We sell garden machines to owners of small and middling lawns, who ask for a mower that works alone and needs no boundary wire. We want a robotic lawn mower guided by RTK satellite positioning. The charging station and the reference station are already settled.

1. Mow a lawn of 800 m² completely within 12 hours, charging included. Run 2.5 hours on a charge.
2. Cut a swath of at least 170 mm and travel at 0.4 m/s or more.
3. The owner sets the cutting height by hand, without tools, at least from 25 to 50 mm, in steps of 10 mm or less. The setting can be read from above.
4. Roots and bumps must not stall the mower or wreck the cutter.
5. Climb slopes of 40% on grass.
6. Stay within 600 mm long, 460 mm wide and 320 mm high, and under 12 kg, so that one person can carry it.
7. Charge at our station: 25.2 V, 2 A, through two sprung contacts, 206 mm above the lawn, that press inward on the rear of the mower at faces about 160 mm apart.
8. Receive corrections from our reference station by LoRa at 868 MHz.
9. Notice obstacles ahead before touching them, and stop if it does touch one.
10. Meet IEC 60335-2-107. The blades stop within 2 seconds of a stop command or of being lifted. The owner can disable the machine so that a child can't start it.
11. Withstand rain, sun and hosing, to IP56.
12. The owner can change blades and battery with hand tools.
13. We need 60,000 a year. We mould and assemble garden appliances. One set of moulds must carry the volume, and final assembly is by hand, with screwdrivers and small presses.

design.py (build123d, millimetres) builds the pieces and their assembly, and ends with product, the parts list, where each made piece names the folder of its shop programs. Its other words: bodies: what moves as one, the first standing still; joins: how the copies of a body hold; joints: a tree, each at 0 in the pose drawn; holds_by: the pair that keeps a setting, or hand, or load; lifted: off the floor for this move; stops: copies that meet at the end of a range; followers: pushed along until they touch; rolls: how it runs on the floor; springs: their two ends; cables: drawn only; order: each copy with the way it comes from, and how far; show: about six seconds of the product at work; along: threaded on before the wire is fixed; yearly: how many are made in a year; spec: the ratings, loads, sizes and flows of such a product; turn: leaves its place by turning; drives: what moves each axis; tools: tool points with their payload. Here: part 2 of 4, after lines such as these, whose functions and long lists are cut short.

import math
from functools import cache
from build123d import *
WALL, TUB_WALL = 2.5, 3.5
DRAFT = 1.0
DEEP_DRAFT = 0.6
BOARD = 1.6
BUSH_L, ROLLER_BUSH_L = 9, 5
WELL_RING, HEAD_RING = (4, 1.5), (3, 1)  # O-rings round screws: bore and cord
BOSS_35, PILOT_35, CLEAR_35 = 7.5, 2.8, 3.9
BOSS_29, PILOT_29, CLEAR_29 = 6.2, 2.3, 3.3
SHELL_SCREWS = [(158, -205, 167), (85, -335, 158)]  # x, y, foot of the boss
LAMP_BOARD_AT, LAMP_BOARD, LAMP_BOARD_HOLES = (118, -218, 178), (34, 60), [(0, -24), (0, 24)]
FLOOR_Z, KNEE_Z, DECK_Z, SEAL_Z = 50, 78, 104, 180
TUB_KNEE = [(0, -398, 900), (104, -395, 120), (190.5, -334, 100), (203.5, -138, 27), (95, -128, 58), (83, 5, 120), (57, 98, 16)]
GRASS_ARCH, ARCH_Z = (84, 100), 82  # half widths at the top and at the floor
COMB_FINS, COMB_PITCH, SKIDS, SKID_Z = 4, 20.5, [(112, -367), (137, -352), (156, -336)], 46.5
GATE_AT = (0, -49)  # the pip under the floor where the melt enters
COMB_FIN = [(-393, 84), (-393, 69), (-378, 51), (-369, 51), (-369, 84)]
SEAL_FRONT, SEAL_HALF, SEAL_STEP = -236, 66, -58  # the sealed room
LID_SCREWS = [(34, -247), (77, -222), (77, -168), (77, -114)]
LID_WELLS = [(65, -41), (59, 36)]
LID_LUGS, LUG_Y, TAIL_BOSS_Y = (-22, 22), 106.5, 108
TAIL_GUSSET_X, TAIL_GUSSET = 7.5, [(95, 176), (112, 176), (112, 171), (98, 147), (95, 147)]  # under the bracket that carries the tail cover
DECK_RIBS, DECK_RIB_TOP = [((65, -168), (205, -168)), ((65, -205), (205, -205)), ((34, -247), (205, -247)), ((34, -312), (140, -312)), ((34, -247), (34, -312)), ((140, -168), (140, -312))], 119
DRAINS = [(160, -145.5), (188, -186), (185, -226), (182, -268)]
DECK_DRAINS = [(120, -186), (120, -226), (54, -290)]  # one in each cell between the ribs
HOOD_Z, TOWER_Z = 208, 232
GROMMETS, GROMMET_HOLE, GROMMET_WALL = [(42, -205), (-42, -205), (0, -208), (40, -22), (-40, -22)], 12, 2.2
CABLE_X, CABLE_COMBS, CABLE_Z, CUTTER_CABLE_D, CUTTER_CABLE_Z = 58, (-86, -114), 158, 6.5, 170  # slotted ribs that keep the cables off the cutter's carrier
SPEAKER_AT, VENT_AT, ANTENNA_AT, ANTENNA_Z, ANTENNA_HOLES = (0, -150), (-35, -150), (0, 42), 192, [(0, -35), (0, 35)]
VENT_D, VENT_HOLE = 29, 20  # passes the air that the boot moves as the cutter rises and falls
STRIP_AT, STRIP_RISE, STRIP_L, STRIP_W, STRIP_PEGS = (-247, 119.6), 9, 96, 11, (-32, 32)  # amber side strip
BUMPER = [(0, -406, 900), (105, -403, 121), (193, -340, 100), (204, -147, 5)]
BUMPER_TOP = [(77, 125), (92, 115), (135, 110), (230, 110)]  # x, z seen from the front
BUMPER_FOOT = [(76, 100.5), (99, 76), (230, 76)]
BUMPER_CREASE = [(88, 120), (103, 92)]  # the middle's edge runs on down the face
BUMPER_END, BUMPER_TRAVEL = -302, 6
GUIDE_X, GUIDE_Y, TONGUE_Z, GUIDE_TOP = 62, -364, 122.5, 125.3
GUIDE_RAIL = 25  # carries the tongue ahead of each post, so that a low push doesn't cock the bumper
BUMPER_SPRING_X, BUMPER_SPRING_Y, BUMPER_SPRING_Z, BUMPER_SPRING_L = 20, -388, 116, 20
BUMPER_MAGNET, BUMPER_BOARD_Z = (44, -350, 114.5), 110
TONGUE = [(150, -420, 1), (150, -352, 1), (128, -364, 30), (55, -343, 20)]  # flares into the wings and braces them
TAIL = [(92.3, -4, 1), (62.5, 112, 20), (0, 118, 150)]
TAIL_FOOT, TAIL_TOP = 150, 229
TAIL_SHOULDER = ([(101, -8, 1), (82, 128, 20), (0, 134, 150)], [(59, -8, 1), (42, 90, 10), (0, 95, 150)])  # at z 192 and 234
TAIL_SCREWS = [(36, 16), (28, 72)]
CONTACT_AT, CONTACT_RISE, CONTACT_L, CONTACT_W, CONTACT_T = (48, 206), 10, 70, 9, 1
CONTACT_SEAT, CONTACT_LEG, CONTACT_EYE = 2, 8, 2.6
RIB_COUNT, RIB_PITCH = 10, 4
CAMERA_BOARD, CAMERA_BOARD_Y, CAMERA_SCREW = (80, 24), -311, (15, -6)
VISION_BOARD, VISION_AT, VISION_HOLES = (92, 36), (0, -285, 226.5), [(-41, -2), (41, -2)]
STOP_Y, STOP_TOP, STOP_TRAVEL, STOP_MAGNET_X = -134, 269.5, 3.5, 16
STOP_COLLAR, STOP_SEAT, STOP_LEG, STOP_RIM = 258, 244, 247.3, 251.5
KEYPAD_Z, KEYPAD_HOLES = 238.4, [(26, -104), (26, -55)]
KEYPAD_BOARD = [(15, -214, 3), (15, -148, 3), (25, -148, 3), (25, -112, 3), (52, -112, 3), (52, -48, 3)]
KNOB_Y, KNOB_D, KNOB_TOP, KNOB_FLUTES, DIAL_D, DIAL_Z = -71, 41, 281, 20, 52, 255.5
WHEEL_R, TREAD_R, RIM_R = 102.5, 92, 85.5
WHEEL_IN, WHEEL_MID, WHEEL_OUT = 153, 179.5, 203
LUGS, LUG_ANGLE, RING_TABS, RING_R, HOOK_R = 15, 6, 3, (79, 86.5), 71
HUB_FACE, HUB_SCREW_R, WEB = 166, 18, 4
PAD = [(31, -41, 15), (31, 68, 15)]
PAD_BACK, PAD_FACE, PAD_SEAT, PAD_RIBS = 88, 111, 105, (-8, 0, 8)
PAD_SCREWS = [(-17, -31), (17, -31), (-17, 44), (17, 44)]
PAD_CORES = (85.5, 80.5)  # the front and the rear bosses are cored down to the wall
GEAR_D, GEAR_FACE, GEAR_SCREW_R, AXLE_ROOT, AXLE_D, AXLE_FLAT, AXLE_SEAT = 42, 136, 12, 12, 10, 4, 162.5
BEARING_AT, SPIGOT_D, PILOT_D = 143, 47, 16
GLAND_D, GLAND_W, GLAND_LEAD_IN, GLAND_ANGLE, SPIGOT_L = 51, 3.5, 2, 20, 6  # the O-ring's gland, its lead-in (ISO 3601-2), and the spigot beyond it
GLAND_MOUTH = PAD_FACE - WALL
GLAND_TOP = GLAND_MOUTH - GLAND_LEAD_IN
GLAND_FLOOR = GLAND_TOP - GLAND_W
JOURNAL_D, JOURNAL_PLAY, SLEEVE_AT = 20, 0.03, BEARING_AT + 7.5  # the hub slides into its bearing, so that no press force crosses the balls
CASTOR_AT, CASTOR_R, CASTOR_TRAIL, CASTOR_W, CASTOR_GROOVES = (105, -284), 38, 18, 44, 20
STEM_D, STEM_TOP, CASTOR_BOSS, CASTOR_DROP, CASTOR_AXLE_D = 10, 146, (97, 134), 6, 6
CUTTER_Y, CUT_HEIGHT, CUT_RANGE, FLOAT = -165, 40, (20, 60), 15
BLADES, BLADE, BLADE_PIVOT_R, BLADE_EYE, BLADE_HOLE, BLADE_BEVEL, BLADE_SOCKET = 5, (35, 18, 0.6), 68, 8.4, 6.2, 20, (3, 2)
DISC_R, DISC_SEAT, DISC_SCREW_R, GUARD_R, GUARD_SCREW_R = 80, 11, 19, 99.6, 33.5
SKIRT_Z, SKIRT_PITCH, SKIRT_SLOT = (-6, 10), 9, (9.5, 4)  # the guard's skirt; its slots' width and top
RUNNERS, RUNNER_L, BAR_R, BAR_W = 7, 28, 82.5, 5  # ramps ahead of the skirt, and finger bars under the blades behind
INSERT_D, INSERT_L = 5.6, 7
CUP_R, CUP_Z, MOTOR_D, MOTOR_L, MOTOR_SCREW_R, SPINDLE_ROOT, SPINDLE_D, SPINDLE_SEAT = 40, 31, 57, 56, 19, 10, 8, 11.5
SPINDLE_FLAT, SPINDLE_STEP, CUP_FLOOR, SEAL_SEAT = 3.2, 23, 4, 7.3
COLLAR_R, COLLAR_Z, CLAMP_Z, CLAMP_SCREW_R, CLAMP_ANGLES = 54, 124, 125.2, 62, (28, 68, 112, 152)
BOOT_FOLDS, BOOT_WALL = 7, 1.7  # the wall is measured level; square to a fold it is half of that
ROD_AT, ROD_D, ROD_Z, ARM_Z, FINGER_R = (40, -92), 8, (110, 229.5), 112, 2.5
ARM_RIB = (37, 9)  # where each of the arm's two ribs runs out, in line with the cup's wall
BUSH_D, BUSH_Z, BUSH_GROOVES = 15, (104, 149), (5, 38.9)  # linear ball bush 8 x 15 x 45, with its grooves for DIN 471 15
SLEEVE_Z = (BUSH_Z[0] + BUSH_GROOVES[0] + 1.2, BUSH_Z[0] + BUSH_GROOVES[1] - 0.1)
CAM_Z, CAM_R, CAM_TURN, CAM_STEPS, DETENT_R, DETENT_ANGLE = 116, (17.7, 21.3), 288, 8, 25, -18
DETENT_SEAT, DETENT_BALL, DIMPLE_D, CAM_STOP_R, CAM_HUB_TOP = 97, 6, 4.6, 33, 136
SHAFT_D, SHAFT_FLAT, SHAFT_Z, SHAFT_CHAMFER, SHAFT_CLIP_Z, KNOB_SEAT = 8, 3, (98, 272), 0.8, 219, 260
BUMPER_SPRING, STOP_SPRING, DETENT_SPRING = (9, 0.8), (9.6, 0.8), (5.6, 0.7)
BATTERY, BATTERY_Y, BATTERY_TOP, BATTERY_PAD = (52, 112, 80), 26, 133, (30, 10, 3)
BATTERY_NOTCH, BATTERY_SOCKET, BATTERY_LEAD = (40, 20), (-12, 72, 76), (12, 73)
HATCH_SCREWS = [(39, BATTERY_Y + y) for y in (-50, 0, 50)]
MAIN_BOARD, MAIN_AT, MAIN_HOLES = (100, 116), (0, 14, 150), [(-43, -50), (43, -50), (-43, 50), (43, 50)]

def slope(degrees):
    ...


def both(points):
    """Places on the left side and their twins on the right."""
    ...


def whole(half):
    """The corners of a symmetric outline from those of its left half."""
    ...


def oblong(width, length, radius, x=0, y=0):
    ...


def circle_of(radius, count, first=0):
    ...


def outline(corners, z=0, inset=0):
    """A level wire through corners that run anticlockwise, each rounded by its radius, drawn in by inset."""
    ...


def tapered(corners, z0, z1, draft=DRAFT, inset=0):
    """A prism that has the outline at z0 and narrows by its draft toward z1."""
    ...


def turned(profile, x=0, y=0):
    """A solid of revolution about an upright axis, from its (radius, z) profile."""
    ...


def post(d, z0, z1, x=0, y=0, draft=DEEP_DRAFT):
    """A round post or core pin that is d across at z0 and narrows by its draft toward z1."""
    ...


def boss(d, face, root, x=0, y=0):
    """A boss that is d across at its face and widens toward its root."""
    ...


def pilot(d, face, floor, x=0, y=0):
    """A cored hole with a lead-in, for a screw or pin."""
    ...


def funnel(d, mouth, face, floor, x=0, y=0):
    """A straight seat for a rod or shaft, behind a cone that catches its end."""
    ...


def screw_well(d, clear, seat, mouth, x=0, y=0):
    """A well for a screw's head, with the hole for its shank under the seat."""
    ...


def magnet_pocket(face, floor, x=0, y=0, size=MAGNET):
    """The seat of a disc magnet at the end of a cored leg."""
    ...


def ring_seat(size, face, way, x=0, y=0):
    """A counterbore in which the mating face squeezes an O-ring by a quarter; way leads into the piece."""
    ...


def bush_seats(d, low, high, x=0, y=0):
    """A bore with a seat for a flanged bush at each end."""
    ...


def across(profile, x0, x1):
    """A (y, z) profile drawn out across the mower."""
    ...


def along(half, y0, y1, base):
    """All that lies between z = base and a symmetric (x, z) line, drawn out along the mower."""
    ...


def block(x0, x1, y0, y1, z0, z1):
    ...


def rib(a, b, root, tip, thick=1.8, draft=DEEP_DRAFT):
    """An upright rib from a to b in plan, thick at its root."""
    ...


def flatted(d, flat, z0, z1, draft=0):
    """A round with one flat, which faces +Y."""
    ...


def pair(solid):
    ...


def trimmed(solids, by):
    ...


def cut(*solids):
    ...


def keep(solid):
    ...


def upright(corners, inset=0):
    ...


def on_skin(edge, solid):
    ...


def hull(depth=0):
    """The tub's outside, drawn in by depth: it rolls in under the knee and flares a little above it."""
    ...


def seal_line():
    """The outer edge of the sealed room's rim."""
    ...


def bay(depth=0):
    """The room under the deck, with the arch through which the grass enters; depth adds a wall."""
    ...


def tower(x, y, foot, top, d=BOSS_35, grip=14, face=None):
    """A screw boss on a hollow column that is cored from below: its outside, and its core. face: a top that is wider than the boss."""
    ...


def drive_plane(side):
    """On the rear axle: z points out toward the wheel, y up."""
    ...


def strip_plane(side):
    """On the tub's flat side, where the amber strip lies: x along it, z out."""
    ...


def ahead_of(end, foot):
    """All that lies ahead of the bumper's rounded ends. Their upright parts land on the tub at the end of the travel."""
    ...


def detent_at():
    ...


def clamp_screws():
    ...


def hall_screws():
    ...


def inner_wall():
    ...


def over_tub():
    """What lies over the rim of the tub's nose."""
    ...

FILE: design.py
def drive_opening():
    """The spigot's bore and the O-ring's gland, behind a lead-in whose two edges are rounded"""
    r, gland = SPIGOT_D / 2, GLAND_D / 2
    mouth = gland + GLAND_LEAD_IN * slope(GLAND_ANGLE)
    opening = turned([(0, 72), (r - 0.2, 72), (r + 0.15, GLAND_FLOOR), (gland, GLAND_FLOOR), (gland, GLAND_TOP), (mouth, GLAND_MOUTH), (mouth + 0.5, GLAND_MOUTH), (mouth + 0.5, PAD_FACE), (0, PAD_FACE)])
    for at, radius in ((gland, 0, GLAND_TOP), 1), ((mouth, 0, GLAND_MOUTH), 0.2):
        opening = opening.fillet(radius, [e for e in opening.edges().filter_by(GeomType.CIRCLE) if e.distance_to(at) < 0.01])
    return opening


def side_holes(side):
    """The drive's opening with its O-ring gland, the pilot holes round it, and the amber strip's peg holes."""
    return [drive_plane(side) * s for s in (drive_opening(), *(pilot(PILOT_35, PAD_SEAT, PAD_CORES[side * x > 0], x, y) for x, y in PAD_SCREWS))] + [strip_plane(side) * post(3, 1, -6, x, 0, 0) for x in STRIP_PEGS]


def wall_pad(width, x=0):
    """Gives the tub's rear wall, over what stands out from it, a draft toward the core."""
    return tapered(oblong(width, 3, 0.5, x, TUB_KNEE[-1][1] - 0.2), SEAL_Z - 5, SEAL_Z)


def make_tub():
    deck, rod_seat, well_top = DECK_Z + TUB_WALL, BUSH_Z[0] + CUT_RANGE[0], BATTERY_TOP + BATTERY_PAD[2] - 1
    sealed = tapered(seal_line(), SEAL_Z + 1, FLOOR_Z + 1, DEEP_DRAFT, WALL)
    with BuildPart() as tub:
        add(hull())
        # the sealed room and the open nose, on either side of the inner wall
        behind = across([(SEAL_STEP - 1.3, FLOOR_Z), (120, FLOOR_Z), (120, 190), (SEAL_STEP + 0.1, 190)], -120, 120)
        room = hull(TUB_WALL) - bay(TUB_WALL)
        cut(room.cut(inner_wall(), behind), room & sealed)
        # the rim follows the shell's, and drops at the nose for the bumper
        cut(over_tub().cut(inner_wall(), bay(TUB_WALL)), bay())
        # ribs over the deck, which tie the two walls of the skirt together
        ribs = [s for a, b in DECK_RIBS for s in pair(rib(a, b, DECK_RIB_TOP, FLOOR_Z, 2, -DEEP_DRAFT))]
        add(trimmed(ribs[0].fuse(*ribs[1:]).solids(), hull(1.5) - bay(1.5)))

        # comb, skids and the gate's pip
        fins = [COMB_PITCH * k for k in range(-COMB_FINS, COMB_FINS + 1)]
        add([rib((x, COMB_FIN[0][0] - 3), (x, COMB_FIN[-1][0]), ARCH_Z + 1, FLOOR_Z, 3.2, DRAFT) & across([(y + (x / 38) ** 2 * (y < -374), z) for y, z in COMB_FIN], x - 3, x + 3) for x in fins]
            + [rib((x, y), (x, y + 7), FLOOR_Z + 2, SKID_Z, 3, 3) for x, y in both(SKIDS)] + [post(7.4, FLOOR_Z + 1, SKID_Z, *GATE_AT, 3)])

        # columns for the lid, the boards and the shell, and lugs at the tail
        boards = [(x + MAIN_AT[0], y + MAIN_AT[1], MAIN_AT[2]) for x, y in MAIN_HOLES]
        lift, bump = hall_screws()[:4], hall_screws()[4:]
        columns = [tower(x, y, DECK_Z + 1, SEAL_Z) for x, y in both(LID_SCREWS)] + [tower(x, y, FLOOR_Z + 1, SEAL_Z, face=10.2) for x, y in both(LID_WELLS)]
        columns += [tower(x, y, FLOOR_Z + 1, z, BOSS_29, 11) for x, y, z in boards] + [tower(x, y, DECK_Z + 1, z, BOSS_29, 11) for x, y, z in lift]
        lugs = [rib((x, 96), (x, LUG_Y), SEAL_Z - 4, SEAL_Z - 16, 3.8).fuse(post(BOSS_35, SEAL_Z - 4, SEAL_Z - 14, x, LUG_Y), post(BOSS_35 - 0.1, SEAL_Z - 5, SEAL_Z, x, LUG_Y), wall_pad(3, x)) for x in LID_LUGS]
        gussets = pair(rib((TAIL_GUSSET_X, 96), (TAIL_GUSSET_X, 111.5), SEAL_Z - 5, 140, 3) & across(TAIL_GUSSET, 0, 20))
        bracket = tapered(oblong(2 * TAIL_GUSSET_X + 6, 16, 2, 0, TAIL_BOSS_Y - 3.4), SEAL_Z - 4, SEAL_Z - 7).fuse(*gussets, wall_pad(2 * TAIL_GUSSET_X + 5.4))
        add([outside for outside, _ in columns] + [boss(14, z, DECK_Z + 1, x, y) for x, y, z in both(SHELL_SCREWS)] + [s - sealed for s in (*lugs, bracket)]
            + [s for x, y, z in bump for s in (boss(BOSS_29, z, ARCH_Z + 1, x, y) - bay(WALL / 2), boss(BOSS_29 - 0.2, z - 10.5, DECK_Z + 1, x, y))])
        cut(*(core for _, core in columns), *(screw_well(9.6, CLEAR_35, z - WALL, DECK_Z - 1, x, y) for x, y, z in both(SHELL_SCREWS)), post(CLEAR_35, SEAL_Z - 9, SEAL_Z, 0, TAIL_BOSS_Y, 0),
            *(pilot(PILOT_35, SEAL_Z, SEAL_Z - 12, x, y) for x, y in both(LID_SCREWS + LID_WELLS) + [(x, LUG_Y) for x in LID_LUGS]), *(pilot(PILOT_29, z, z - 9, x, y) for x, y, z in boards + lift + bump))

        # ribbed castor bosses
        low, high = CASTOR_BOSS
        add([s for x, y in both([CASTOR_AT]) for s in (boss(18, high, deck - 1, x, y), boss(18.4, low, DECK_Z + 1, x, y), *(rib((x + dx * 0.3, y + dy * 0.3), (x + dx, y + dy), deck - 1, high - 8) for dx, dy in circle_of(26, 4, 45)))])
        cut(*(bush_seats(12, low, high, x, y) for x, y in both([CASTOR_AT])))

        # the cutter's collar, and seats for the guide rods, the height shaft and its detent
        ears = [(x, y + CUTTER_Y) for x, y in clamp_screws()]
        add([boss(2 * COLLAR_R + 5, COLLAR_Z, deck - 1, 0, CUTTER_Y), *(boss(BOSS_29, CLAMP_Z, deck - 1, x, y) for x, y in ears), *(boss(BUSH_D, rod_seat, deck - 1, x, y) for x, y in both([ROD_AT])),
             boss(SHAFT_D + 5, CAM_Z, deck - 1, 0, KNOB_Y), boss(SHAFT_D + 6.5, SHAFT_Z[0] - 3, DECK_Z + 1, 0, KNOB_Y), boss(10.5, CAM_Z - 0.5, deck - 1, *detent_at()), boss(10, DETENT_SEAT - 2, DECK_Z + 1, *detent_at()), boss(4, CAM_Z + 3, deck - 1, -CAM_STOP_R, KNOB_Y),
             rib((-CAM_STOP_R, KNOB_Y - 9), (-CAM_STOP_R, KNOB_Y + 3), deck - 1, CAM_Z - 0.6, 2.8)])
        cut(post(2 * COLLAR_R + 0.4, COLLAR_Z + 1, DECK_Z - 1, 0, CUTTER_Y), *(pilot(PILOT_29, CLAMP_Z, deck + 1, x, y) for x, y in ears), *(funnel(ROD_D - 0.08, ROD_D + 1, rod_seat, ROD_Z[0], x, y) for x, y in both([ROD_AT])),
            pilot(SHAFT_D + 0.45, CAM_Z, SHAFT_Z[0] - 0.5, 0, KNOB_Y), pilot(DETENT_BALL + 0.4, CAM_Z - 0.5, DETENT_SEAT, *detent_at()))

        # combs for the cables
        slots = [tapered(oblong(d, 50, 0.5, CABLE_X, sum(CABLE_COMBS) / 2), z - d / 2, SEAL_Z, -DEEP_DRAFT) for d, z in ((4, CABLE_Z), (CUTTER_CABLE_D, CUTTER_CABLE_Z))]
        add([s for y in CABLE_COMBS for s in pair(rib((CABLE_X - 5.5, y), (CABLE_X + 6.6, y), deck - 1, SEAL_Z - 5, 3.2).cut(*slots))])

        # guide posts, rails and spring cradles for the bumper
        add([s for x, y in both([(GUIDE_X, GUIDE_Y)]) for s in (boss(7, GUIDE_TOP, deck - 1, x, y), rib((x - 8, y), (x + 8, y), deck - 1, TONGUE_Z - 0.1, 2.4), rib((x, y), (x, y + 16), deck - 1, TONGUE_Z - 0.1, 2.4),
               rib((x, y - GUIDE_RAIL), (x, y - 2.5), ARCH_Z + 1, TONGUE_Z - 0.1, 2.6) - bay(WALL / 2))]
            + [s for x, y in both([(BUMPER_SPRING_X, BUMPER_SPRING_Y + BUMPER_SPRING_L)]) for s in (rib((x - 7.5, y + 1.3), (x + 7.5, y + 1.3), deck - 1, TONGUE_Z - 1.5, 2.8),
               rib((x, y - 13), (x, y + 1), ARCH_Z + 1, BUMPER_SPRING_Z - 4.6, 2.2) - bay(WALL / 2), *(rib((x + dx, y + 1), (x + dx, y + 10), deck - 1, TONGUE_Z - 4) for dx in (-4, 4)))])

        # battery well, hatch bosses and drains
        well = oblong(BATTERY[0] + 3, BATTERY[1] + 3, 5, 0, BATTERY_Y)
        add([tapered(well, FLOOR_Z + 1, well_top + 3, DEEP_DRAFT, -3), *(boss(BOSS_35, FLOOR_Z + 13, FLOOR_Z + 1, x, y) for x, y in both(HATCH_SCREWS))])
        cut(tapered(well, FLOOR_Z - 1, well_top, DEEP_DRAFT), tapered(oblong(22, 14, 3, *BATTERY_LEAD), well_top - 1, well_top + 4, -DRAFT), *(pilot(PILOT_35, FLOOR_Z, FLOOR_Z + 11.2, x, y) for x, y in both(HATCH_SCREWS)),
            *(boss(3, FLOOR_Z - 1, FLOOR_Z + 12, x, y) for x, y in both(DRAINS)), *(boss(6, DECK_Z - 1, deck + 1, x, y) for x, y in both(DECK_DRAINS)),
            *(pilot(PILOT_29, GUIDE_TOP, deck + 1, x, y) for x, y in both([(GUIDE_X, GUIDE_Y)])))

        # on each side: frame, collar and bosses for the drive housing, and the land for the amber strip
        frame = tapered(whole(PAD), PAD_BACK + 6, 70, -DRAFT, -2.9) - tapered(whole(PAD), PAD_BACK + 7, 69, DRAFT, -0.8)
        mount = [frame, boss(SPIGOT_D + 7.4, GLAND_MOUTH, 70), *(boss(BOSS_35, PAD_SEAT, 70, x, y) for x, y in PAD_SCREWS)]
        add([(drive_plane(side) * s) - hull(WALL / 2) for side in (1, -1) for s in mount] + [strip_plane(side) * tapered(oblong(STRIP_L, STRIP_W + 3, 6.5), 0, -1.6, -30) for side in (1, -1)])
        cut(*(s for side in (1, -1) for s in side_holes(side)))
    return tub.part


def strip_body(peg):
    with BuildPart() as strip:
        add(Solid.make_loft([outline(oblong(STRIP_L, STRIP_W, STRIP_W / 2 - 0.1), z, inset) for z, inset in ((0, 0), (1.3, 0.4), (2.3, 1.5), (2.8, 3.2))]))
        add([turned(peg, x) for x in STRIP_PEGS])
    return strip.part


def staked_peg():
    """A peg through the tub's wall, with the head that is melted onto it inside"""
    wall = TUB_WALL + 0.87
    return [(0, -wall - 1.8), (1.3, -wall - 1.7), (2.4, -wall - 0.9), (2.8, -wall), (1.45, -wall), (1.45, 0.5), (0, 0.5)]


def make_side_strip():
    return strip_body(staked_peg())


@cache
def bumper_face(depth=0):
    return tapered(whole(BUMPER), 74, 130, DRAFT, depth)


def bumper_band(depth=0):
    """All of the nose that lies behind the bumper's face and under its top edge."""
    top = [(x - depth * 0.3, z - depth, 12) for x, z in BUMPER_TOP]
    front = outline(whole([(top[-1][0], 60, 1), (*top[-1][:2], 1), *top[-2::-1]]))
    return bumper_face(depth) & Solid.extrude(Plane.XZ.offset(280) * Face(front), (0, -140, 0))


def make_bumper():
    crease_z = BUMPER_CREASE[-1][1]
    with BuildPart() as bumper:
        add(bumper_band())
        fillet([e for e in bumper.edges() if e.center().Z > 105 and e.center().Y < -281 and on_skin(e, bumper_face()) and abs(e.tangent_at(0.5).Z) < 0.9], 2)
        tongue = upright(whole(TONGUE))
        cut(bumper_band(WALL), tapered(whole(BUMPER), 74, 130, 0, 18) - tongue, along(BUMPER_FOOT, -420, -270, 60))
        cut(block(-230, 230, -420, -270, crease_z, 119).cut(along(BUMPER_CREASE, -430, -260, 60), tapered(whole(BUMPER), crease_z - 4, 130, 3.5, 0.04)))
        keep(ahead_of(BUMPER_END, BUMPER_FOOT[-1][1] - 0.2))
        # spring seats, magnet pockets and guide slots in the tongue
        for x, y in both([(BUMPER_SPRING_X, BUMPER_SPRING_Y)]):
            add([rib((x - 6.3, y - 1), (x + 6.3, y - 1), TONGUE_Z + 1, BUMPER_SPRING_Z - 4.5, 2.2), *(rib((x + dx, y - 19), (x + dx, y + 12), TONGUE_Z + 1, BUMPER_SPRING_Z - 4.5) & bumper_face(1.5) for dx in (-5.6, 5.6))])
        add([boss(9.2, z, TONGUE_Z + 1, x, y) for x, y, z in both([BUMPER_MAGNET])])
        cut(*(magnet_pocket(z, TONGUE_Z, x, y) for x, y, z in both([BUMPER_MAGNET])), *(upright(oblong(7.4, 7.15 + BUMPER_TRAVEL, 3.55, x, y - BUMPER_TRAVEL / 2)) for x, y in both([(GUIDE_X, GUIDE_Y)])))
    return bumper.part


def hood(depth=0):
    """The lid's raised middle: a low hood, and a tower over the cutter's guide."""
    line, inset = seal_line(), TUB_WALL + 0.5 + depth
    crown = [(x * 0.87, y + 2 if y == SEAL_STEP else y * 0.96, r) for x, y, r in line]
    low = Solid.make_loft([outline(line, SEAL_Z - 3.5 - depth, inset), outline(line, SEAL_Z + 6, inset + 0.2), outline(crown, HOOD_Z - depth, inset + depth * 0.1)], ruled=True)
    return low + tapered(oblong(111, 89, 14, 0, -82), HOOD_Z - 12 - depth, TOWER_Z - depth, 3, depth)


def lid_notches():
    """Where the tub's side walls run on under the lid's skirt."""
    return pair(tapered(oblong(22, 20, 2, 90, SEAL_STEP + 3), SEAL_Z - 4, SEAL_Z + 0.1, 3) - tapered(seal_line(), SEAL_Z - 5, SEAL_Z + 1, 0, 1))


def make_lid():
    line, socket = seal_line(), BUSH_Z[1] + CUT_RANGE[1] + FLOAT
    ears = [(x, y, oblong(9.5, 20, 4.7, x, y + 5.2) if y < SEAL_FRONT else oblong(20, 9.5, 4.7, x - math.copysign(5.2, x), y)) for x, y in both(LID_SCREWS)]
    ears += [(x, LUG_Y, oblong(8, 18, 3.9, x, LUG_Y - 5)) for x in LID_LUGS]
    antenna = [(ANTENNA_AT[0] + x, ANTENNA_AT[1] + y) for x, y in ANTENNA_HOLES]
    with BuildPart() as lid:
        add([hood(), tapered(line, SEAL_Z - 3.5, SEAL_Z + 5, DRAFT, -2.6)])
        cut(hood(GROMMET_WALL), tapered(line, SEAL_Z - 4, SEAL_Z + 2.5, DRAFT, -0.45) - tapered(line, SEAL_Z - 4, SEAL_Z + 3, -DRAFT, TUB_WALL + 0.45), *lid_notches())  # with the groove for the cord
        # ears outside the cord; wells inside it, each with its O-ring
        add([tapered(plan, SEAL_Z, SEAL_Z + 3) - tapered(line, SEAL_Z - 4, SEAL_Z + 9, 0, -1.2) for *_, plan in ears] + trimmed([boss(12.6, SEAL_Z, HOOD_Z + 2, x, y) for x, y in both(LID_WELLS)], hood(1)))
        cut(*(post(CLEAR_35, SEAL_Z - 1, SEAL_Z + 4, x, y, 0) for x, y, _ in ears), *(s for x, y in both(LID_WELLS) for s in (screw_well(8.4, CLEAR_35, SEAL_Z + 3, TOWER_Z, x, y), ring_seat(WELL_RING, SEAL_Z, 1, x, y))))
        # sockets for the guide rods, the height shaft's bearing and seal, seats for speaker and antenna
        add([*(boss(BUSH_D, socket, TOWER_Z - 1, x, y) for x, y in both([ROD_AT])), boss(26.5, SHAFT_CLIP_Z + 1.5, TOWER_Z - 1, 0, KNOB_Y), post(31.5, HOOD_Z - 1, HOOD_Z + 3, *SPEAKER_AT),
             *(boss(BOSS_29, ANTENNA_Z, HOOD_Z - 1, x, y) for x, y in antenna)])
        cut(*(funnel(ROD_D + 0.2, ROD_D + 3, socket, TOWER_Z - 2.2, x, y) for x, y in both([ROD_AT])), pilot(22, TOWER_Z, TOWER_Z - SEAL_SEAT, 0, KNOB_Y), funnel(SHAFT_D + 0.2, SHAFT_D + 4, SHAFT_CLIP_Z + 1.5, TOWER_Z, 0, KNOB_Y),
            post(28.2, HOOD_Z, HOOD_Z + 4, *SPEAKER_AT, 0), *(post(d, HOOD_Z - 4, HOOD_Z + 1, x, y, 0) for d, (x, y) in ((4, SPEAKER_AT), (VENT_HOLE, VENT_AT), *((GROMMET_HOLE, at) for at in GROMMETS))),
            *(pilot(PILOT_29, ANTENNA_Z, HOOD_Z - 2, x, y) for x, y in antenna))
    return lid.part

def make_lid_seal():
    """Foam cord, drawn at its free height: the tub's rim presses it in by 1."""
    with BuildPart() as seal:
        add(tapered(seal_line(), SEAL_Z - 1, SEAL_Z + 2.5, 0, -0.1))
        cut(tapered(seal_line(), SEAL_Z - 2, SEAL_Z + 3, 0, TUB_WALL + 0.1))
    return seal.part


def over_land(y):
    """The height to which the tail cover's side wall rises behind a charging strip."""
    return CONTACT_AT[1] + CONTACT_W / 2 + 3 + (y - CONTACT_AT[0]) * slope(CONTACT_RISE)


def tail_body(depth=0):
    shoulder = Solid.make_loft([outline(whole([(x, y - 20 * (y < 0), r) for x, y, r in plan]), z, depth * 1.4) for plan, z in zip(TAIL_SHOULDER, (192, 234))], ruled=True)
    walls = tapered(whole([(TAIL[0][0] + 5, TAIL[0][1] - 20, 1), *TAIL[1:]]), TAIL_FOOT - depth, TAIL_TOP - depth, DEEP_DRAFT, depth)
    end = CONTACT_AT[0] + CONTACT_L / 2 + 4 - depth
    behind_strips = across([(-30, 140), (end + 40, 140), (end, over_land(end) - depth), (-30, over_land(-30) - depth)], -120, 120)
    return walls & (shoulder + behind_strips + block(-120, 120, -40, 140, 140, 192))


def contact_plane(side):
    """On the tail cover's side, in the middle of a charging strip: x along it, z out."""
    (x0, y0, _), (x1, y1, _) = TAIL[:2]
    y, z = CONTACT_AT
    run = Vector(x1 - x0, y1 - y0).normalized()
    out = Vector(side * run.Y, -run.X, 0)
    at = Vector(side * (x0 + (y - y0) * run.X / run.Y), y, z) - out * (z - TAIL_FOOT) * slope(DEEP_DRAFT)
    return Plane(at, x_dir=Vector(side * run.X, run.Y, slope(CONTACT_RISE)) * side, z_dir=out)


def contact_slots(side):
    """The slots for the strip's legs; they are drawn straight across the mower, and filled with sealant."""
    half, plane = CONTACT_L / 2, contact_plane(side)
    mouths = [(half - 1.8, 4.2), (-0.35 - half, 4.9)]  # middle toward the tail, width
    return [Solid.make_loft([(plane * outline(oblong(width, CONTACT_W + 1.2, 0.6, side * x, 0.2), 2.4, inset)).translate((-side * depth, 0, 0)) for depth, inset in ((-1, 0), (13, 0.2))], ruled=True) for x, width in mouths]


def make_tail_cover():
    with BuildPart() as cover:
        add(tail_body())
        # on each side the land for the charging strip, over a field of slanting ribs
        field = [tapered(oblong(CONTACT_L - 4, 2, 0.6, 0, -10 - RIB_PITCH * k), -0.6, 0.9, 16) for k in range(RIB_COUNT)]
        add([contact_plane(side) * s for side in (1, -1) for s in (tapered(oblong(CONTACT_L + 14, CONTACT_W + 3, 2, -side * 4, 0), CONTACT_SEAT, -2.4, -16), *field)])
        cut(tail_body(WALL), across([(-40, 140), (-40, 240), (TAIL[0][1], 240), (TAIL[0][1] - 1, 179), (28, 179), (38, 170), (39, 140)], -120, 120))
        # the boss for the tub's rear screw, holes for the screws into the shell, slots for the strips
        add(trimmed([boss(BOSS_35, SEAL_Z - 4, SEAL_Z + 10, 0, TAIL_BOSS_Y), boss(9.4, SEAL_Z + 9, 230, 0, TAIL_BOSS_Y), rib((0, TAIL_BOSS_Y + 2), (0, 120), 230, SEAL_Z - 3, 2.4)], tail_body(1)))
        cut(pilot(PILOT_35, SEAL_Z - 4, SEAL_Z + 12, 0, TAIL_BOSS_Y), boss(5.4, SEAL_Z + 11, TAIL_TOP, 0, TAIL_BOSS_Y), *(post(CLEAR_29, TAIL_TOP - 4, TAIL_TOP + 1, x, y, 0) for x, y in both(TAIL_SCREWS)), *(s for side in (1, -1) for s in contact_slots(side)))
    return cover.part


def make_charging_strip():
    """A plated bar whose two legs go through the tail cover; the lead is soldered into an eye."""
    half, outer = CONTACT_L / 2, CONTACT_SEAT + CONTACT_T
    with BuildPart() as strip:
        with BuildSketch(Plane.XZ) as section:
            Polygon((-half, -CONTACT_LEG), (half, -CONTACT_LEG), (half, outer), (-half, outer), align=None)
            fillet(section.vertices().group_by(Axis.Y)[-1], 2 * CONTACT_T)
            with Locations((0, CONTACT_SEAT - 10)):
                RectangleRounded(CONTACT_L - 2 * CONTACT_T, 20, CONTACT_T, mode=Mode.SUBTRACT)
        extrude(amount=CONTACT_W / 2, both=True)
        with BuildSketch(Plane.YZ):
            with Locations((0, CONTACT_EYE - CONTACT_LEG)):
                Circle(1)
        extrude(amount=CONTACT_L, both=True, mode=Mode.SUBTRACT)
    return strip.part


def make_battery_hatch():
    plan = oblong(BATTERY[0] + 16, BATTERY[1] + 16, 8, 0, BATTERY_Y)
    with BuildPart() as hatch:
        add([tapered(plan, FLOOR_Z, FLOOR_Z - 4.2), *(tapered(oblong(20, 11, 5.4, x - math.copysign(4.5, x), y), FLOOR_Z, FLOOR_Z - 3) for x, y in both(HATCH_SCREWS))])
        cut(tapered(plan, FLOOR_Z + 1, FLOOR_Z - 1.4, 0, 1.6))
        add([rib((-25, y), (25, y), FLOOR_Z - 2, BATTERY_TOP - BATTERY[2], 2) for _, y in HATCH_SCREWS])
        cut(*(post(CLEAR_35, FLOOR_Z - 5, FLOOR_Z + 1, x, y, 0) for x, y in both(HATCH_SCREWS)))
    return hatch.part


def make_hatch_gasket():
    """Drawn at its free thickness of 2; the hatch presses it to 1.4."""
    with BuildPart() as gasket:
        with BuildSketch():
            RectangleRounded(BATTERY[0] + 12, BATTERY[1] + 12, 6)
            RectangleRounded(BATTERY[0] + 3, BATTERY[1] + 3, 3, mode=Mode.SUBTRACT)
        extrude(amount=2)
    return gasket.part


def make_battery_pad():
    """Drawn at its free thickness; the well's roof presses it by a third, so that the pack doesn't rattle."""
    with BuildPart() as pad:
        with BuildSketch():
            RectangleRounded(*BATTERY_PAD[:2], 2)
        extrude(amount=BATTERY_PAD[2])
    return pad.part


# ---------------------------------------------------------------- drives and wheels

def make_drive_housing():
    """The pad on the tail and the neck that holds gear motor, bearing and lip seal."""
    seat, end, neck, motor, tip = BEARING_AT + 7, BEARING_AT + 14.5, SPIGOT_D / 2, GEAR_D / 2, GLAND_FLOOR - SPIGOT_L
    with BuildPart() as housing:
        add(tapered(whole(PAD), PAD_BACK, PAD_FACE, 2))
        fillet(housing.faces().sort_by(Axis.Z)[-1].edges(), 3)
        cut(tapered(whole(PAD), PAD_BACK - 1, PAD_FACE - WALL, 2, WALL))
        add(turned([(0, tip), (neck - 0.4, tip), (neck - 0.12, tip + 1), (neck, PAD_FACE - 1), (neck - 0.3, GEAR_FACE + 1.5), (20, GEAR_FACE + 4.5), (19.7, end), (0, end)]))
        add([rib((x, 18), (x, 60), PAD_FACE - 1, PAD_FACE + 3, 2.6, 3) for x in PAD_RIBS])
        # a shoulder that pushes the O-ring past the tub's lead-in, and keeps it there
        add(post(GLAND_D - 0.4, PAD_FACE - 1, GLAND_TOP, draft=3))
        # seats for the gear motor, the bearing and the lip seal, and the screw wells
        add([post(11.2, PAD_FACE - 1, PAD_SEAT, x, y, 3) for x, y in PAD_SCREWS])
        cut(turned([(0, tip - 1), (motor + 0.9, tip - 1), (motor + 0.2, GEAR_FACE), (PILOT_D / 2 + 0.01, GEAR_FACE), (PILOT_D / 2 + 0.01, GEAR_FACE + 3), (15, GEAR_FACE + 3), (15.2, BEARING_AT), (15.99, BEARING_AT), (15.99, seat - 0.5), (16.5, seat),
                    (17.5, seat), (17.5, end - 0.5), (18, end), (18, end + 1), (0, end + 1)]))
        cut(*(screw_well(7.2, CLEAR_35, PAD_SEAT + WALL, PAD_FACE + 1, x, y) for x, y in PAD_SCREWS))
        with PolarLocations(GEAR_SCREW_R, 4, 45):
            cut(post(3.3, GEAR_FACE - 1, GEAR_FACE + 4, draft=0))
    return housing.part


def make_wheel_hub():
    """Zinc hub on the gear motor's flatted shaft; its journal is a sliding fit in the bearing, and steps up to carry a hard sleeve for the lip seal."""
    start, flange, r, slide = BEARING_AT - 0.5, HUB_FACE - 4, JOURNAL_D / 2, (JOURNAL_D - JOURNAL_PLAY) / 2
    with BuildPart() as hub:
        add(turned([(0, start), (r - 0.5, start), (slide, start + 0.8), (slide, SLEEVE_AT - 0.2), (r, SLEEVE_AT), (r, flange - 3.5), (10.9, flange - 3.5), (11.1, flange),
                    (23.8, flange), (24, HUB_FACE - 1.8), (24, HUB_FACE), (8, HUB_FACE), (7.85, HUB_FACE + 3), (7.4, HUB_FACE + 3.5), (0, HUB_FACE + 3.5)]))
        with PolarLocations(HUB_SCREW_R, 3, 90):
            add(post(8.4, flange + 1, HUB_FACE - 7, draft=2))
            cut(post(4, HUB_FACE + 1, HUB_FACE - 9, draft=0))  # M4
        cut(flatted(AXLE_D + 0.04, AXLE_FLAT + 0.02, start - 1, HUB_FACE), post(13, HUB_FACE + 4, AXLE_SEAT, draft=2))
    return hub.part


def wheel_rim():
    return [(RIM_R - 0.3, WHEEL_IN + 0.5), (RIM_R, HUB_FACE + WEB / 2), (RIM_R - 0.5, WHEEL_OUT - 0.5)]


def make_wheel():
    web = HUB_FACE + WEB
    with BuildPart() as wheel:
        add(turned([(8.1, HUB_FACE), (RIM_R - 3.8, HUB_FACE), (RIM_R - 3.5, WHEEL_IN + 0.5), *wheel_rim(), (RIM_R - 3.5, WHEEL_OUT - 0.5), (RIM_R - 4, web), (8.1, web)]))
        # ribs on both sides of the web, and snap windows under the cap
        add(turned([(27.1, HUB_FACE - 11), (29.7, HUB_FACE - 11), (29.9, HUB_FACE + 2), (29.6, web + 22), (27.2, web + 22), (26.9, HUB_FACE + 2)]))
        with PolarLocations(0, 12, 15):
            add([rib((28, 0), (RIM_R - 2, 0), web - 1, web + 22, 2.8), rib((28, 0), (RIM_R - 2, 0), HUB_FACE + 1, HUB_FACE - 11, 2.6)])
        with PolarLocations(HOOK_R, RING_TABS, 90):
            cut(block(-4, 1.1, -5.3, 5.3, HUB_FACE - 1, web + 1))
        with PolarLocations(HUB_SCREW_R, 3, 90):
            cut(post(4.4, HUB_FACE - 1, web + 1, draft=0))
    return wheel.part


def lug(root, tip):
    """One lug along +X, from the middle of the tread (root) to its edge (tip); its inner end runs out in a wedge."""
    way = math.copysign(1, tip - root)
    stations = ((root - way * 3.5, 2.4, 1.2, TREAD_R - 1.5), (root, 4.6, 1.8, WHEEL_R - 0.02), (tip, 4.2, 1.6, WHEEL_R - 1.8))
    return Solid.make_loft([Wire.make_polygon([(TREAD_R - 3, -base, z), (top, -crest, z), (top, crest, z), (TREAD_R - 3, base, z)]) for z, base, crest, top in stations], ruled=True)


def make_tread():
    with BuildPart() as tread:
        add(turned([*reversed(wheel_rim()), (RIM_R - 0.3, WHEEL_IN), (TREAD_R - 1.8, WHEEL_IN), (TREAD_R - 0.6, WHEEL_IN + 1.5), (TREAD_R, WHEEL_MID), (TREAD_R - 0.6, WHEEL_OUT - 1.5), (TREAD_R - 1.8, WHEEL_OUT), (RING_R[1] + 0.9, WHEEL_OUT), (RING_R[1] + 0.4, WHEEL_OUT - 0.5)]))
        with PolarLocations(0, LUGS):
            add(lug(WHEEL_MID, WHEEL_OUT + 1.5))
        with PolarLocations(0, LUGS, 180 / LUGS):
            add(lug(WHEEL_MID, WHEEL_IN + 0.2))
    return tread.part


def make_wheel_cap():
    z = WHEEL_OUT - 0.5
    face = [(0, z + 2), (31.5, z + 1.5), (31.7, z + 0.8), (32.7, z + 0.8), (32.9, z + 1.4), (34, z + 1.3), (41, z - 4.5), (53, z - 4.5), (66, z - 0.7), (78, z + 1.8), (RING_R[1], z + 1.8)]
    hook = [(-1.7, z - 1), (-1.0, HUB_FACE - 3.5), (0.6, HUB_FACE - 3.5), (1.7, HUB_FACE - 0.8), (1.7, HUB_FACE), (1, HUB_FACE), (0.6, z - 1)]
    with BuildPart() as cap:
        add(turned([*face, (RING_R[1] + 0.1, z), (RIM_R - 3.8, z), (RIM_R - 4, z - 3), (RIM_R - 5.5, z - 3), (RIM_R - 5.7, z - 0.4), (78.2, z - 0.4), (66.5, z - 2.9), (53.3, z - 6.7), (40.2, z - 6.7), (33.2, z - 1), (0, z - 0.3)]))
        # three hooks, each under a window that the ring's tab covers
        with PolarLocations(HOOK_R, RING_TABS, 90):
            add(Solid.extrude(Face(Wire.make_polygon([(x, -6, h) for x, h in hook])), (0, 12, 0)) & tapered(oblong(20, 10, 0.5), z, HUB_FACE - 4, DEEP_DRAFT))
            cut(tapered(oblong(3, 11.4, 0.4, 2.1, 0), z - 5, z + 3, 0))
    return cap.part


def make_wheel_ring():
    z = WHEEL_OUT + 1.3
    with BuildPart() as ring:
        add(turned([(RING_R[0], z), (RING_R[1], z), (RING_R[1] - 0.1, z + 1.2), (RING_R[1] - 0.8, z + 2), (RING_R[0] + 0.8, z + 2), (RING_R[0] + 0.1, z + 1.2)]))
        with PolarLocations(0, RING_TABS, 90):
            add(tapered([(67, -7, 1.5), (80, -13, 1), (85.7, -11, 1), (87.3, 0, 30), (85.7, 11, 1), (80, 13, 1), (67, 7, 1.5)], z, z + 2.2, 10))
            add(tapered(oblong(2.8, 11.2, 0.6, HOOK_R + 2.1, 0), z + 0.5, z - 2.6))  # peg in the cap's window
    return ring.part


def make_castor_wheel():
    """One of two like halves, which are welded together inside the tyre. Each takes a flanged bush."""
    half, rim, seat = CASTOR_W / 2, CASTOR_R - 7.5, CASTOR_AXLE_D / 2 + 1
    with BuildPart() as wheel:
        add(turned([(seat, half - 0.4), (seat + 0.4, half), (6.6, half), (7, half + 0.4), (rim - 6, half + 0.2), (rim + 0.25, half - 1), (rim + 0.25, half - 2), (rim + 0.03, 0.5), (rim - 0.4, 0), (rim - 2, 0), (rim - 2.3, half - 2.4),
                    (6.4, half - 2), (6.1, 0), (seat - 0.15, 0), (seat - 0.4, half - ROLLER_BUSH_L - 0.5), (seat, half - ROLLER_BUSH_L - 0.5)]))
        with PolarLocations(0, 6):
            add(rib((5, 0), (rim - 1.5, 0), half - 1.5, 2, 1.8))
        # a peg and a socket, which locate the other half
        peg, socket = circle_of(rim - 10, 6)[1::4]
        add([boss(5.6, 0, half - 1.5, *peg), boss(5.6, 0, half - 1.5, *socket), post(2.8, 0.5, -3, *peg, 2)])
        cut(pilot(3, 0, 12, *socket))
    return wheel.part


def make_castor_tyre():
    half, rim = CASTOR_W / 2 - 1, CASTOR_R - 7.5
    with BuildPart() as tyre:
        with BuildSketch(Plane.XZ):
            with BuildLine():
                Polyline((rim + 1.5, half), (rim - 0.5, half), (rim - 0.75, 0), (rim - 0.5, -half), (rim + 1.5, -half))  # 2.5% under the rim, on which it is stretched
                Spline((rim + 1.5, -half), (CASTOR_R - 2.2, -half * 0.6), (CASTOR_R, 0), (CASTOR_R - 2.2, half * 0.6), (rim + 1.5, half))
            make_face()
        revolve(axis=Axis.Z)
        with PolarLocations(CASTOR_R - 0.2, CASTOR_GROOVES, 180 / CASTOR_GROOVES):
            cut(turned([(0, -half), (2.4, -half), (1.7, 0), (2.4, half), (0, half)]))
    return tyre.part


def castor_axle_plane():
    return Plane((0, CASTOR_TRAIL, CASTOR_R), x_dir=(0, 0, -1), z_dir=(1, 0, 0))


def make_castor_fork():
    """About the swivel axis; the wheel trails toward +Y."""
    inner, crown, top = CASTOR_W / 2 + 1.7, 2 * CASTOR_R + 4, CASTOR_BOSS[0] - 3
    with BuildPart() as fork:
        add(tapered(oblong(2 * inner + 8, 52, 4, 0, 8), CASTOR_R - 10, crown + 4, DEEP_DRAFT))
        keep(across([(CASTOR_TRAIL - 5, CASTOR_R - 7), (CASTOR_TRAIL + 5, CASTOR_R - 7), (CASTOR_TRAIL + 9, CASTOR_R - 1), (CASTOR_TRAIL + 7, 60), (17, crown + 5), (-12, crown + 5), (-13, crown - 6), (CASTOR_TRAIL - 9, CASTOR_R - 3)], -40, 40))
        cut(tapered(oblong(2 * inner, 90, 1), CASTOR_R - 11, crown, DEEP_DRAFT))
        add([boss(STEM_D + 7, top, crown + 1), rib((-inner, 0), (inner, 0), crown + 3, crown + 8, 2.4), rib((0, -11), (0, 15), crown + 3, crown + 8, 2.4)])
        cut(turned(stem_profile()), castor_axle_plane() * post(CASTOR_AXLE_D + 0.1, -40, 40, draft=0))
    return fork.part


def stem_profile():
    foot, collar, r = 2 * CASTOR_R + 5.5, CASTOR_BOSS[0] - 3, STEM_D / 2
    groove = CASTOR_BOSS[1] + 1 + CASTOR_DROP  # DIN 6799 8
    return [(0, foot), (r - 0.5, foot), (r + 0.03, foot + 0.6), (r + 0.03, collar), (7.2, collar), (7.5, collar + 0.4), (7.5, collar + 1.6), (7.2, collar + 2), (r - 0.03, collar + 2), (r - 0.03, groove), (4, groove), (4, groove + 1.05),
            (r - 0.03, groove + 1.05), (r - 0.03, STEM_TOP - 0.5), (r - 0.5, STEM_TOP), (3.03, STEM_TOP), (3.03, STEM_TOP - 3), (0, STEM_TOP - 3)]


def make_castor_stem():
    with BuildPart() as stem:
        add(turned(stem_profile()))
    return stem.part


def axle_profile():
    half, r = CASTOR_W / 2 + 5.7, CASTOR_AXLE_D / 2 - 0.03  # runs free in the bushes, whose bores close when they are pressed in
    return [(0, -half - 2), (4.5, -half - 2), (4.9, -half - 1.6), (4.9, -half), (r, -half), (r, half + 0.1), (2.5, half + 0.1), (2.5, half + 0.85), (r, half + 0.85), (r, half + 2.2), (r - 0.5, half + 2.8), (0, half + 2.8)]  # groove: DIN 6799 5


def make_castor_axle():
    with BuildPart() as axle:
        add(turned(axle_profile()))
    return axle.part


# ---------------------------------------------------------------- the cutter and its height setting

def make_cutter_carrier():
    """The motor's cup, with an arm to two guide sleeves and the finger that rests on the height cam. z is 0 at the blades."""
    (rod_x, rod_y), cam_y, plate = (ROD_AT[0], ROD_AT[1] - CUTTER_Y), KNOB_Y - CUTTER_Y, ARM_Z + WALL
    brace, (toe_x, toe_y) = cam_y - CAM_R[1] - 6, ARM_RIB
    with BuildPart() as carrier:
        add(turned([(0, CUP_Z - SEAL_SEAT), (13.3, CUP_Z - SEAL_SEAT), (13.5, CUP_Z), (CUP_R, CUP_Z), (CUP_R + 0.9, ARM_Z), (CUP_R + 0.8, plate), (0, plate)]))
        add(tapered(whole([(CUP_R - 2, 8, 2), (rod_x + 13, rod_y + 11, 11), (rod_x - 12, rod_y + 11, 3), (rod_x - 20, brace + 2, 3)]), ARM_Z, plate))
        for x in (rod_x, -rod_x):
            add([turned([(0, SLEEVE_Z[0]), (10.1, SLEEVE_Z[0]), (10.2, ARM_Z), (9.85, SLEEVE_Z[1]), (0, SLEEVE_Z[1])], x, rod_y),
                 rib((math.copysign(toe_x, x), toe_y), (x * 0.95, rod_y - 5), plate - 1, SLEEVE_Z[1] - 2, 2.8)
                 & across([(toe_y, ARM_Z), (toe_y, plate - 0.5), (rod_y - 10, SLEEVE_Z[1] - 4), (rod_y, SLEEVE_Z[1] - 4), (rod_y, ARM_Z)], -60, 60)])
        add([rib((-rod_x + 2, brace), (rod_x - 2, brace), plate - 1, plate + 16, 2.8), rib((0, 39), (0, cam_y - CAM_R[0] + 1), ARM_Z, plate + 8, 2 * FINGER_R),
             Plane((0, brace - 4, ARM_Z), z_dir=(0, 1, 0)) * post(2 * FINGER_R - 0.02, 0, cam_y - CAM_R[0] + 0.5 - brace + 4, draft=0)])
        cut(turned([(0, CUP_Z - 8), (11, CUP_Z - 8), (11, CUP_Z), (8.05, CUP_Z), (8.05, CUP_Z + CUP_FLOOR), (CUP_R - WALL, CUP_Z + CUP_FLOOR), (CUP_R - WALL + 0.9, plate), (CUP_R - WALL + 0.95, plate + 4), (0, plate + 4)]))
        with PolarLocations(GUARD_SCREW_R, 4):
            add(tapered(oblong(8.6, 7.4, 3.6, 0.7, 0), CUP_Z + 2, CUP_Z + 13))
            cut(pilot(PILOT_35, CUP_Z, CUP_Z + 11.2))
        with PolarLocations(MOTOR_SCREW_R, 4, 45):
            cut(post(4.4, CUP_Z - 1, CUP_Z + CUP_FLOOR, draft=0), ring_seat(WELL_RING, CUP_Z + CUP_FLOOR, -1))
        cut(*(post(BUSH_D + 0.02, *BUSH_Z, x, rod_y, 0) for x in (rod_x, -rod_x)))
    return carrier.part


def boot_line():
    """The middle of the boot's wall, from the cup's floor up to the collar."""
    low, high = CUT_HEIGHT + CUP_Z - 0.6, COLLAR_Z + 0.7
    return [(CUP_R + 3.4 + 7.4 * (k % 2), low + (high - low) * k / (2 * BOOT_FOLDS - 1)) for k in range(2 * BOOT_FOLDS)]


def make_cutter_boot():
    """Thin, and of 45 Shore A: at the lowest setting it holds back 3 N of the cutter's 11."""
    line = boot_line()
    (_, low), (_, high) = line[0], line[-1]
    with BuildPart() as boot:
        add(turned([(CUP_R - 2.4, low - 0.6), (line[0][0] + 0.2, low - 0.6), *((r + BOOT_WALL / 2, z) for r, z in line[1:-1]), (line[-1][0] + 0.2, high - 0.7), (COLLAR_R + 4, high - 0.7), (COLLAR_R + 4, high + 0.8),
                    (line[-1][0] - 0.1, high + 0.8), *((r - BOOT_WALL / 2, z) for r, z in line[-2:0:-1]), (line[0][0] - 0.2, low + 0.6), (CUP_R - 2.4, low + 0.6)]))
    return boot.part


def make_boot_clamp():
    """A ring of angle section, stiff enough to press the boot's flange between its screws."""
    bore = COLLAR_R - 2
    with BuildPart() as ring:
        add(turned([(bore, 0), (bore + 6.5, 0), (bore + 6.45, 3), (bore + 3.1, 3), (bore + 3, 6), (bore + 0.1, 6)]))
        with Locations(*(Rot(0, 0, side * angle) * Pos(CLAMP_SCREW_R, 0) for angle in CLAMP_ANGLES for side in (1, -1))):
            add(tapered(oblong(10.5, 8.4, 4.1, -1.05, 0), 0, 3))
            cut(post(CLEAR_29, -1, 4, draft=0))
    return ring.part


def bar_windows():
    """The window over each finger bar, through which the mould forms its top."""
    window = tapered(oblong(GUARD_R - 2 - BAR_R, BAR_W + 0.9, 0.4, (GUARD_R - 2.8 + BAR_R) / 2), SKIRT_Z[0] + WALL, CUP_Z, -1.5)
    return [Rot(0, 0, angle) * window for angle in range(0, 181, SKIRT_PITCH)]


def make_disc_guard():
    """A ribbed dish whose skirt reaches below the blades and their screws. In front it is a comb, with runners that ride over bumps and lift the cutter;
    behind, where the body is narrow, it is closed and has bars under the blades. No gap lets a finger through."""
    (foot, knee), (slot_w, slot_top) = SKIRT_Z, SKIRT_SLOT
    with BuildPart() as guard:
        add(turned([(24.5, CUP_Z - 3), (CUP_R + 2, CUP_Z - 3), (GUARD_R - 6.6, 12.5), (GUARD_R - 2.9, knee - 0.5), (GUARD_R - 2.7, foot), (GUARD_R - 0.2, foot), (GUARD_R, knee), (GUARD_R - 0.1, knee + 1.2), (GUARD_R - 5.6, 14.8),
                    (CUP_R + 3, CUP_Z - 1), (CUP_R - 2.6, CUP_Z - 1), (CUP_R - 2.8, CUP_Z), (24.6, CUP_Z)]))
        with PolarLocations(0, 8, 22.5):
            add(rib((0, CUP_R + 16), (0, GUARD_R - 6), 12, 28, 2) & across([(CUP_R + 17, 24), (GUARD_R - 7.6, 14), (GUARD_R - 8.6, 18), (CUP_R + 20, 27)], -2, 2))
        with PolarLocations(GUARD_R, 180 // SKIRT_PITCH - 2, 180 + 1.5 * SKIRT_PITCH, 180 - 2 * SKIRT_PITCH):
            cut(tapered(oblong(10, slot_w, 0.5), foot - 1, slot_top))
        for x, y in circle_of(GUARD_R - 1.4, 360 // SKIRT_PITCH, -90 - RUNNERS // 2 * SKIRT_PITCH)[:RUNNERS]:
            ramp = [(y + 1, foot), (y - 2, foot), (y - RUNNER_L, knee - 1.5), (y - RUNNER_L - 1, knee - 1.5), (y - RUNNER_L - 1, knee), (y + 1, knee)]
            add(rib((x, y - RUNNER_L - 0.5), (x, y), knee, foot, 3) & across(ramp, x - 2, x + 2))
        with PolarLocations((BAR_R + GUARD_R - 1.5) / 2, 180 // SKIRT_PITCH + 1, 0, 180, endpoint=True):
            add(tapered(oblong(GUARD_R - 1.5 - BAR_R, BAR_W, 1), foot + WALL, foot, 2))
        cut(*bar_windows())
        with PolarLocations(GUARD_SCREW_R, 4):
            cut(post(CLEAR_35, CUP_Z - 5, CUP_Z + 1, draft=0))
    return guard.part


def make_disc_hub():
    """On the motor's flatted shaft; its skirt makes a labyrinth with the seal's boss."""
    with BuildPart() as hub:
        add(turned([(0, DISC_SEAT - 2.5), (7.6, DISC_SEAT - 2.5), (8, DISC_SEAT), (23.5, DISC_SEAT), (23.5, DISC_SEAT + 1.8), (23.2, DISC_SEAT + 7), (16.9, DISC_SEAT + 7), (16.6, CUP_Z - 4.2), (14.8, CUP_Z - 4.2), (14.3, DISC_SEAT + 7), (8.2, DISC_SEAT + 7), (8, SPINDLE_STEP), (0, SPINDLE_STEP)]))
        cut(turned([(8.6, DISC_SEAT + 3.5), (11, DISC_SEAT + 3.5), (11.3, DISC_SEAT + 8), (8.3, DISC_SEAT + 8)]))
        cut(flatted(SPINDLE_D + 0.04, SPINDLE_FLAT + 0.02, DISC_SEAT - 4, SPINDLE_STEP + 1), post(12.8, DISC_SEAT - 3, SPINDLE_SEAT, draft=3))
        with PolarLocations(DISC_SCREW_R, 3, 90):
            cut(post(3, DISC_SEAT - 1, DISC_SEAT + 8, draft=0))  # M3
    return hub.part


def make_blade_disc():
    under = BLADE[2] + 0.3
    with BuildPart() as disc:
        add(turned([(8.1, DISC_SEAT - 3), (26, DISC_SEAT - 3), (52, under), (DISC_R, under), (DISC_R - 0.15, under + 6), (DISC_R - 2.4, under + 6), (DISC_R - 2.6, under + 3), (52.4, under + 3), (26.4, DISC_SEAT), (8.1, DISC_SEAT)]))
        with PolarLocations(BLADE_PIVOT_R, BLADES):
            add([boss(2 * INSERT_D + 1, under + INSERT_L, under + 2), rib((-24, 0), (10, 0), under + 2.5, under + 6, 2)])
            cut(post(INSERT_D, under - 1, under + INSERT_L + 1, draft=0))  # for a headed M4 insert, 0.7 under its knurl
        with PolarLocations(DISC_SCREW_R, 3, 90):
            cut(post(3.3, DISC_SEAT - 4, DISC_SEAT + 1, draft=0))
    return disc.part


def make_blade():
    """About its pivot, pointing along +X; both long edges cut."""
    length, width, thick = BLADE
    with BuildPart() as blade:
        with BuildSketch():
            with Locations((length / 2 - BLADE_EYE, 0)):
                RectangleRounded(length, width, 1)
            Circle(BLADE_HOLE / 2, mode=Mode.SUBTRACT)
        extrude(amount=thick)
        cut(*(across([(s * width / 2, 0), (s * (width / 2 - 1 / slope(BLADE_BEVEL)), 1), (s * (width / 2 + 1), 1), (s * (width / 2 + 1), 0)], -20, 40) for s in (1, -1)))
    return blade.part


def blade_screw_profile():
    return [(0, -3.8), (4.4, -3.8), (5.2, -3), (5.2, -1.2), (3, -1.2), (3, 0), (1.55, 0), (1.55, 1.4), (2, 1.4), (2, 5.5), (1.6, 6), (0, 6)]


def make_blade_screw():
    """M4 with a shoulder on which the blade swings; z is 0 where the shoulder bears."""
    with BuildPart() as screw:
        add(turned(blade_screw_profile()))
        with BuildSketch(screw.faces().sort_by(Axis.Z)[0]):
            RegularPolygon(BLADE_SOCKET[0] / 2, 6, major_radius=False)
        extrude(amount=-BLADE_SOCKET[1], mode=Mode.SUBTRACT)
    return screw.part


def cam_height(angle):
    """The top of the ramp at an angle from the front; the round finger touches it a little uphill."""
    rise = (CUT_RANGE[1] - CUT_RANGE[0]) / CAM_TURN
    return CUT_HEIGHT + ARM_Z - FINGER_R * math.hypot(1, math.degrees(rise) / CAM_R[0]) - rise * angle


def make_height_cam():
    """A helical ramp on a base with the detent's holes and the lug that ends its turn."""
    reach, base = CAM_TURN / 2 + 14, CAM_Z + 3
    def spoke(angle):
        lean = -0.8 * angle / reach  # the draft of the ramp's two ends
        high = cam_height(angle + math.degrees(lean / CAM_R[0]))
        return Rot(0, 0, angle - 90) * Wire.make_polygon([(CAM_R[0] - 3, 0, base - 2), (CAM_R[1] + 3, 0, base - 2), (CAM_R[1] + 3, lean, high), (CAM_R[0] - 3, lean, high)])
    lug = 180 - CAM_TURN / 2 - math.degrees(math.asin(2.05 / CAM_STOP_R))
    with BuildPart() as cam:
        add(turned([(CAM_R[0], base - 1), (CAM_R[1], base - 1), (CAM_R[1] - 0.65, base + 60), (CAM_R[0] + 0.65, base + 60)]))
        keep(Solid.make_loft([spoke(reach * (k / 12 - 1)) for k in range(25)]))
        add([post(2 * DETENT_R + 9, CAM_Z, base), post(SHAFT_D + 5.4, base - 1, CAM_HUB_TOP), Rot(0, 0, -lug) * Solid.revolve(Face(Wire.make_polygon([(27, 0, CAM_Z), (CAM_STOP_R + 2, 0, CAM_Z), (CAM_STOP_R + 2, 0, base), (27, 0, base)])), 2 * lug, Axis.Z)])
        cut(flatted(SHAFT_D + 0.45, SHAFT_FLAT + 0.25, CAM_Z - 1, CAM_HUB_TOP + 1, DEEP_DRAFT))
        with PolarLocations(DETENT_R, CAM_STEPS + 1, DETENT_ANGLE - CAM_TURN / 2, CAM_TURN, endpoint=True):
            cut(post(DIMPLE_D, CAM_Z - 1, base + 1, draft=0))
    return cam.part


def make_height_shaft():
    """A flat at each end keys the cam and the knob; the clip under the lid holds it down."""
    (foot, top), r = SHAFT_Z, SHAFT_D / 2
    with BuildPart() as shaft:
        add(turned([(0, foot), (r - SHAFT_CHAMFER, foot), (r, foot + SHAFT_CHAMFER), (r, SHAFT_CLIP_Z - 0.1), (3.5, SHAFT_CLIP_Z - 0.1), (3.5, SHAFT_CLIP_Z + 1), (r, SHAFT_CLIP_Z + 1),
                    (r, top - SHAFT_CHAMFER), (r - SHAFT_CHAMFER, top), (0, top)]))
        cut(block(-r, r, SHAFT_FLAT, r, foot, CAM_HUB_TOP), block(-r, r, SHAFT_FLAT, r, KNOB_SEAT, top))
        cut(turned([(0, top - 11), (1.65, top - 10), (1.65, top - 8), (2, top - 8), (2, top), (0, top)]))  # M4
    return shaft.part


def coil(outer, wire, length):
    with BuildPart() as spring:
        add(turned([(outer / 2 - wire, 0), (outer / 2, 0), (outer / 2, length), (outer / 2 - wire, length)]))
    return spring.part


def make_bumper_spring():
    return coil(*BUMPER_SPRING, BUMPER_SPRING_L)


def make_stop_spring():
    return coil(*STOP_SPRING, STOP_TOP - 2.2 - STOP_SEAT)


def detent_z():
    return CAM_Z - math.sqrt(DETENT_BALL ** 2 - DIMPLE_D ** 2) / 2


def detent_spring_length():
    return detent_z() - math.sqrt(DETENT_BALL ** 2 - (DETENT_SPRING[0] - 2 * DETENT_SPRING[1]) ** 2) / 2 - DETENT_SEAT


def make_detent_spring():
    return coil(*DETENT_SPRING, detent_spring_length())


# ---------------------------------------------------------------- circuit boards, bare

def bare_board(corners, holes, d=3.2):
    with BuildPart() as board:
        add(tapered(corners, 0, BOARD, 0))
        cut(*(post(size[0] if size else d, -1, 3, x, y, 0) for x, y, *size in holes))
    return board.part


def make_main_board():
    return bare_board(oblong(*MAIN_BOARD, 4), MAIN_HOLES)


def make_keypad_board():
    return bare_board(whole(KEYPAD_BOARD), [*both(KEYPAD_HOLES), (0, KNOB_Y, SHAFT_D + 4)])


def make_vision_board():
    return bare_board(oblong(*VISION_BOARD, 3), VISION_HOLES)

def make_camera_board():
    return bare_board(oblong(*CAMERA_BOARD, 2), both([CAMERA_SCREW]), 2.4)


def make_lamp_board():
    return bare_board(oblong(*LAMP_BOARD, 2), LAMP_BOARD_HOLES)
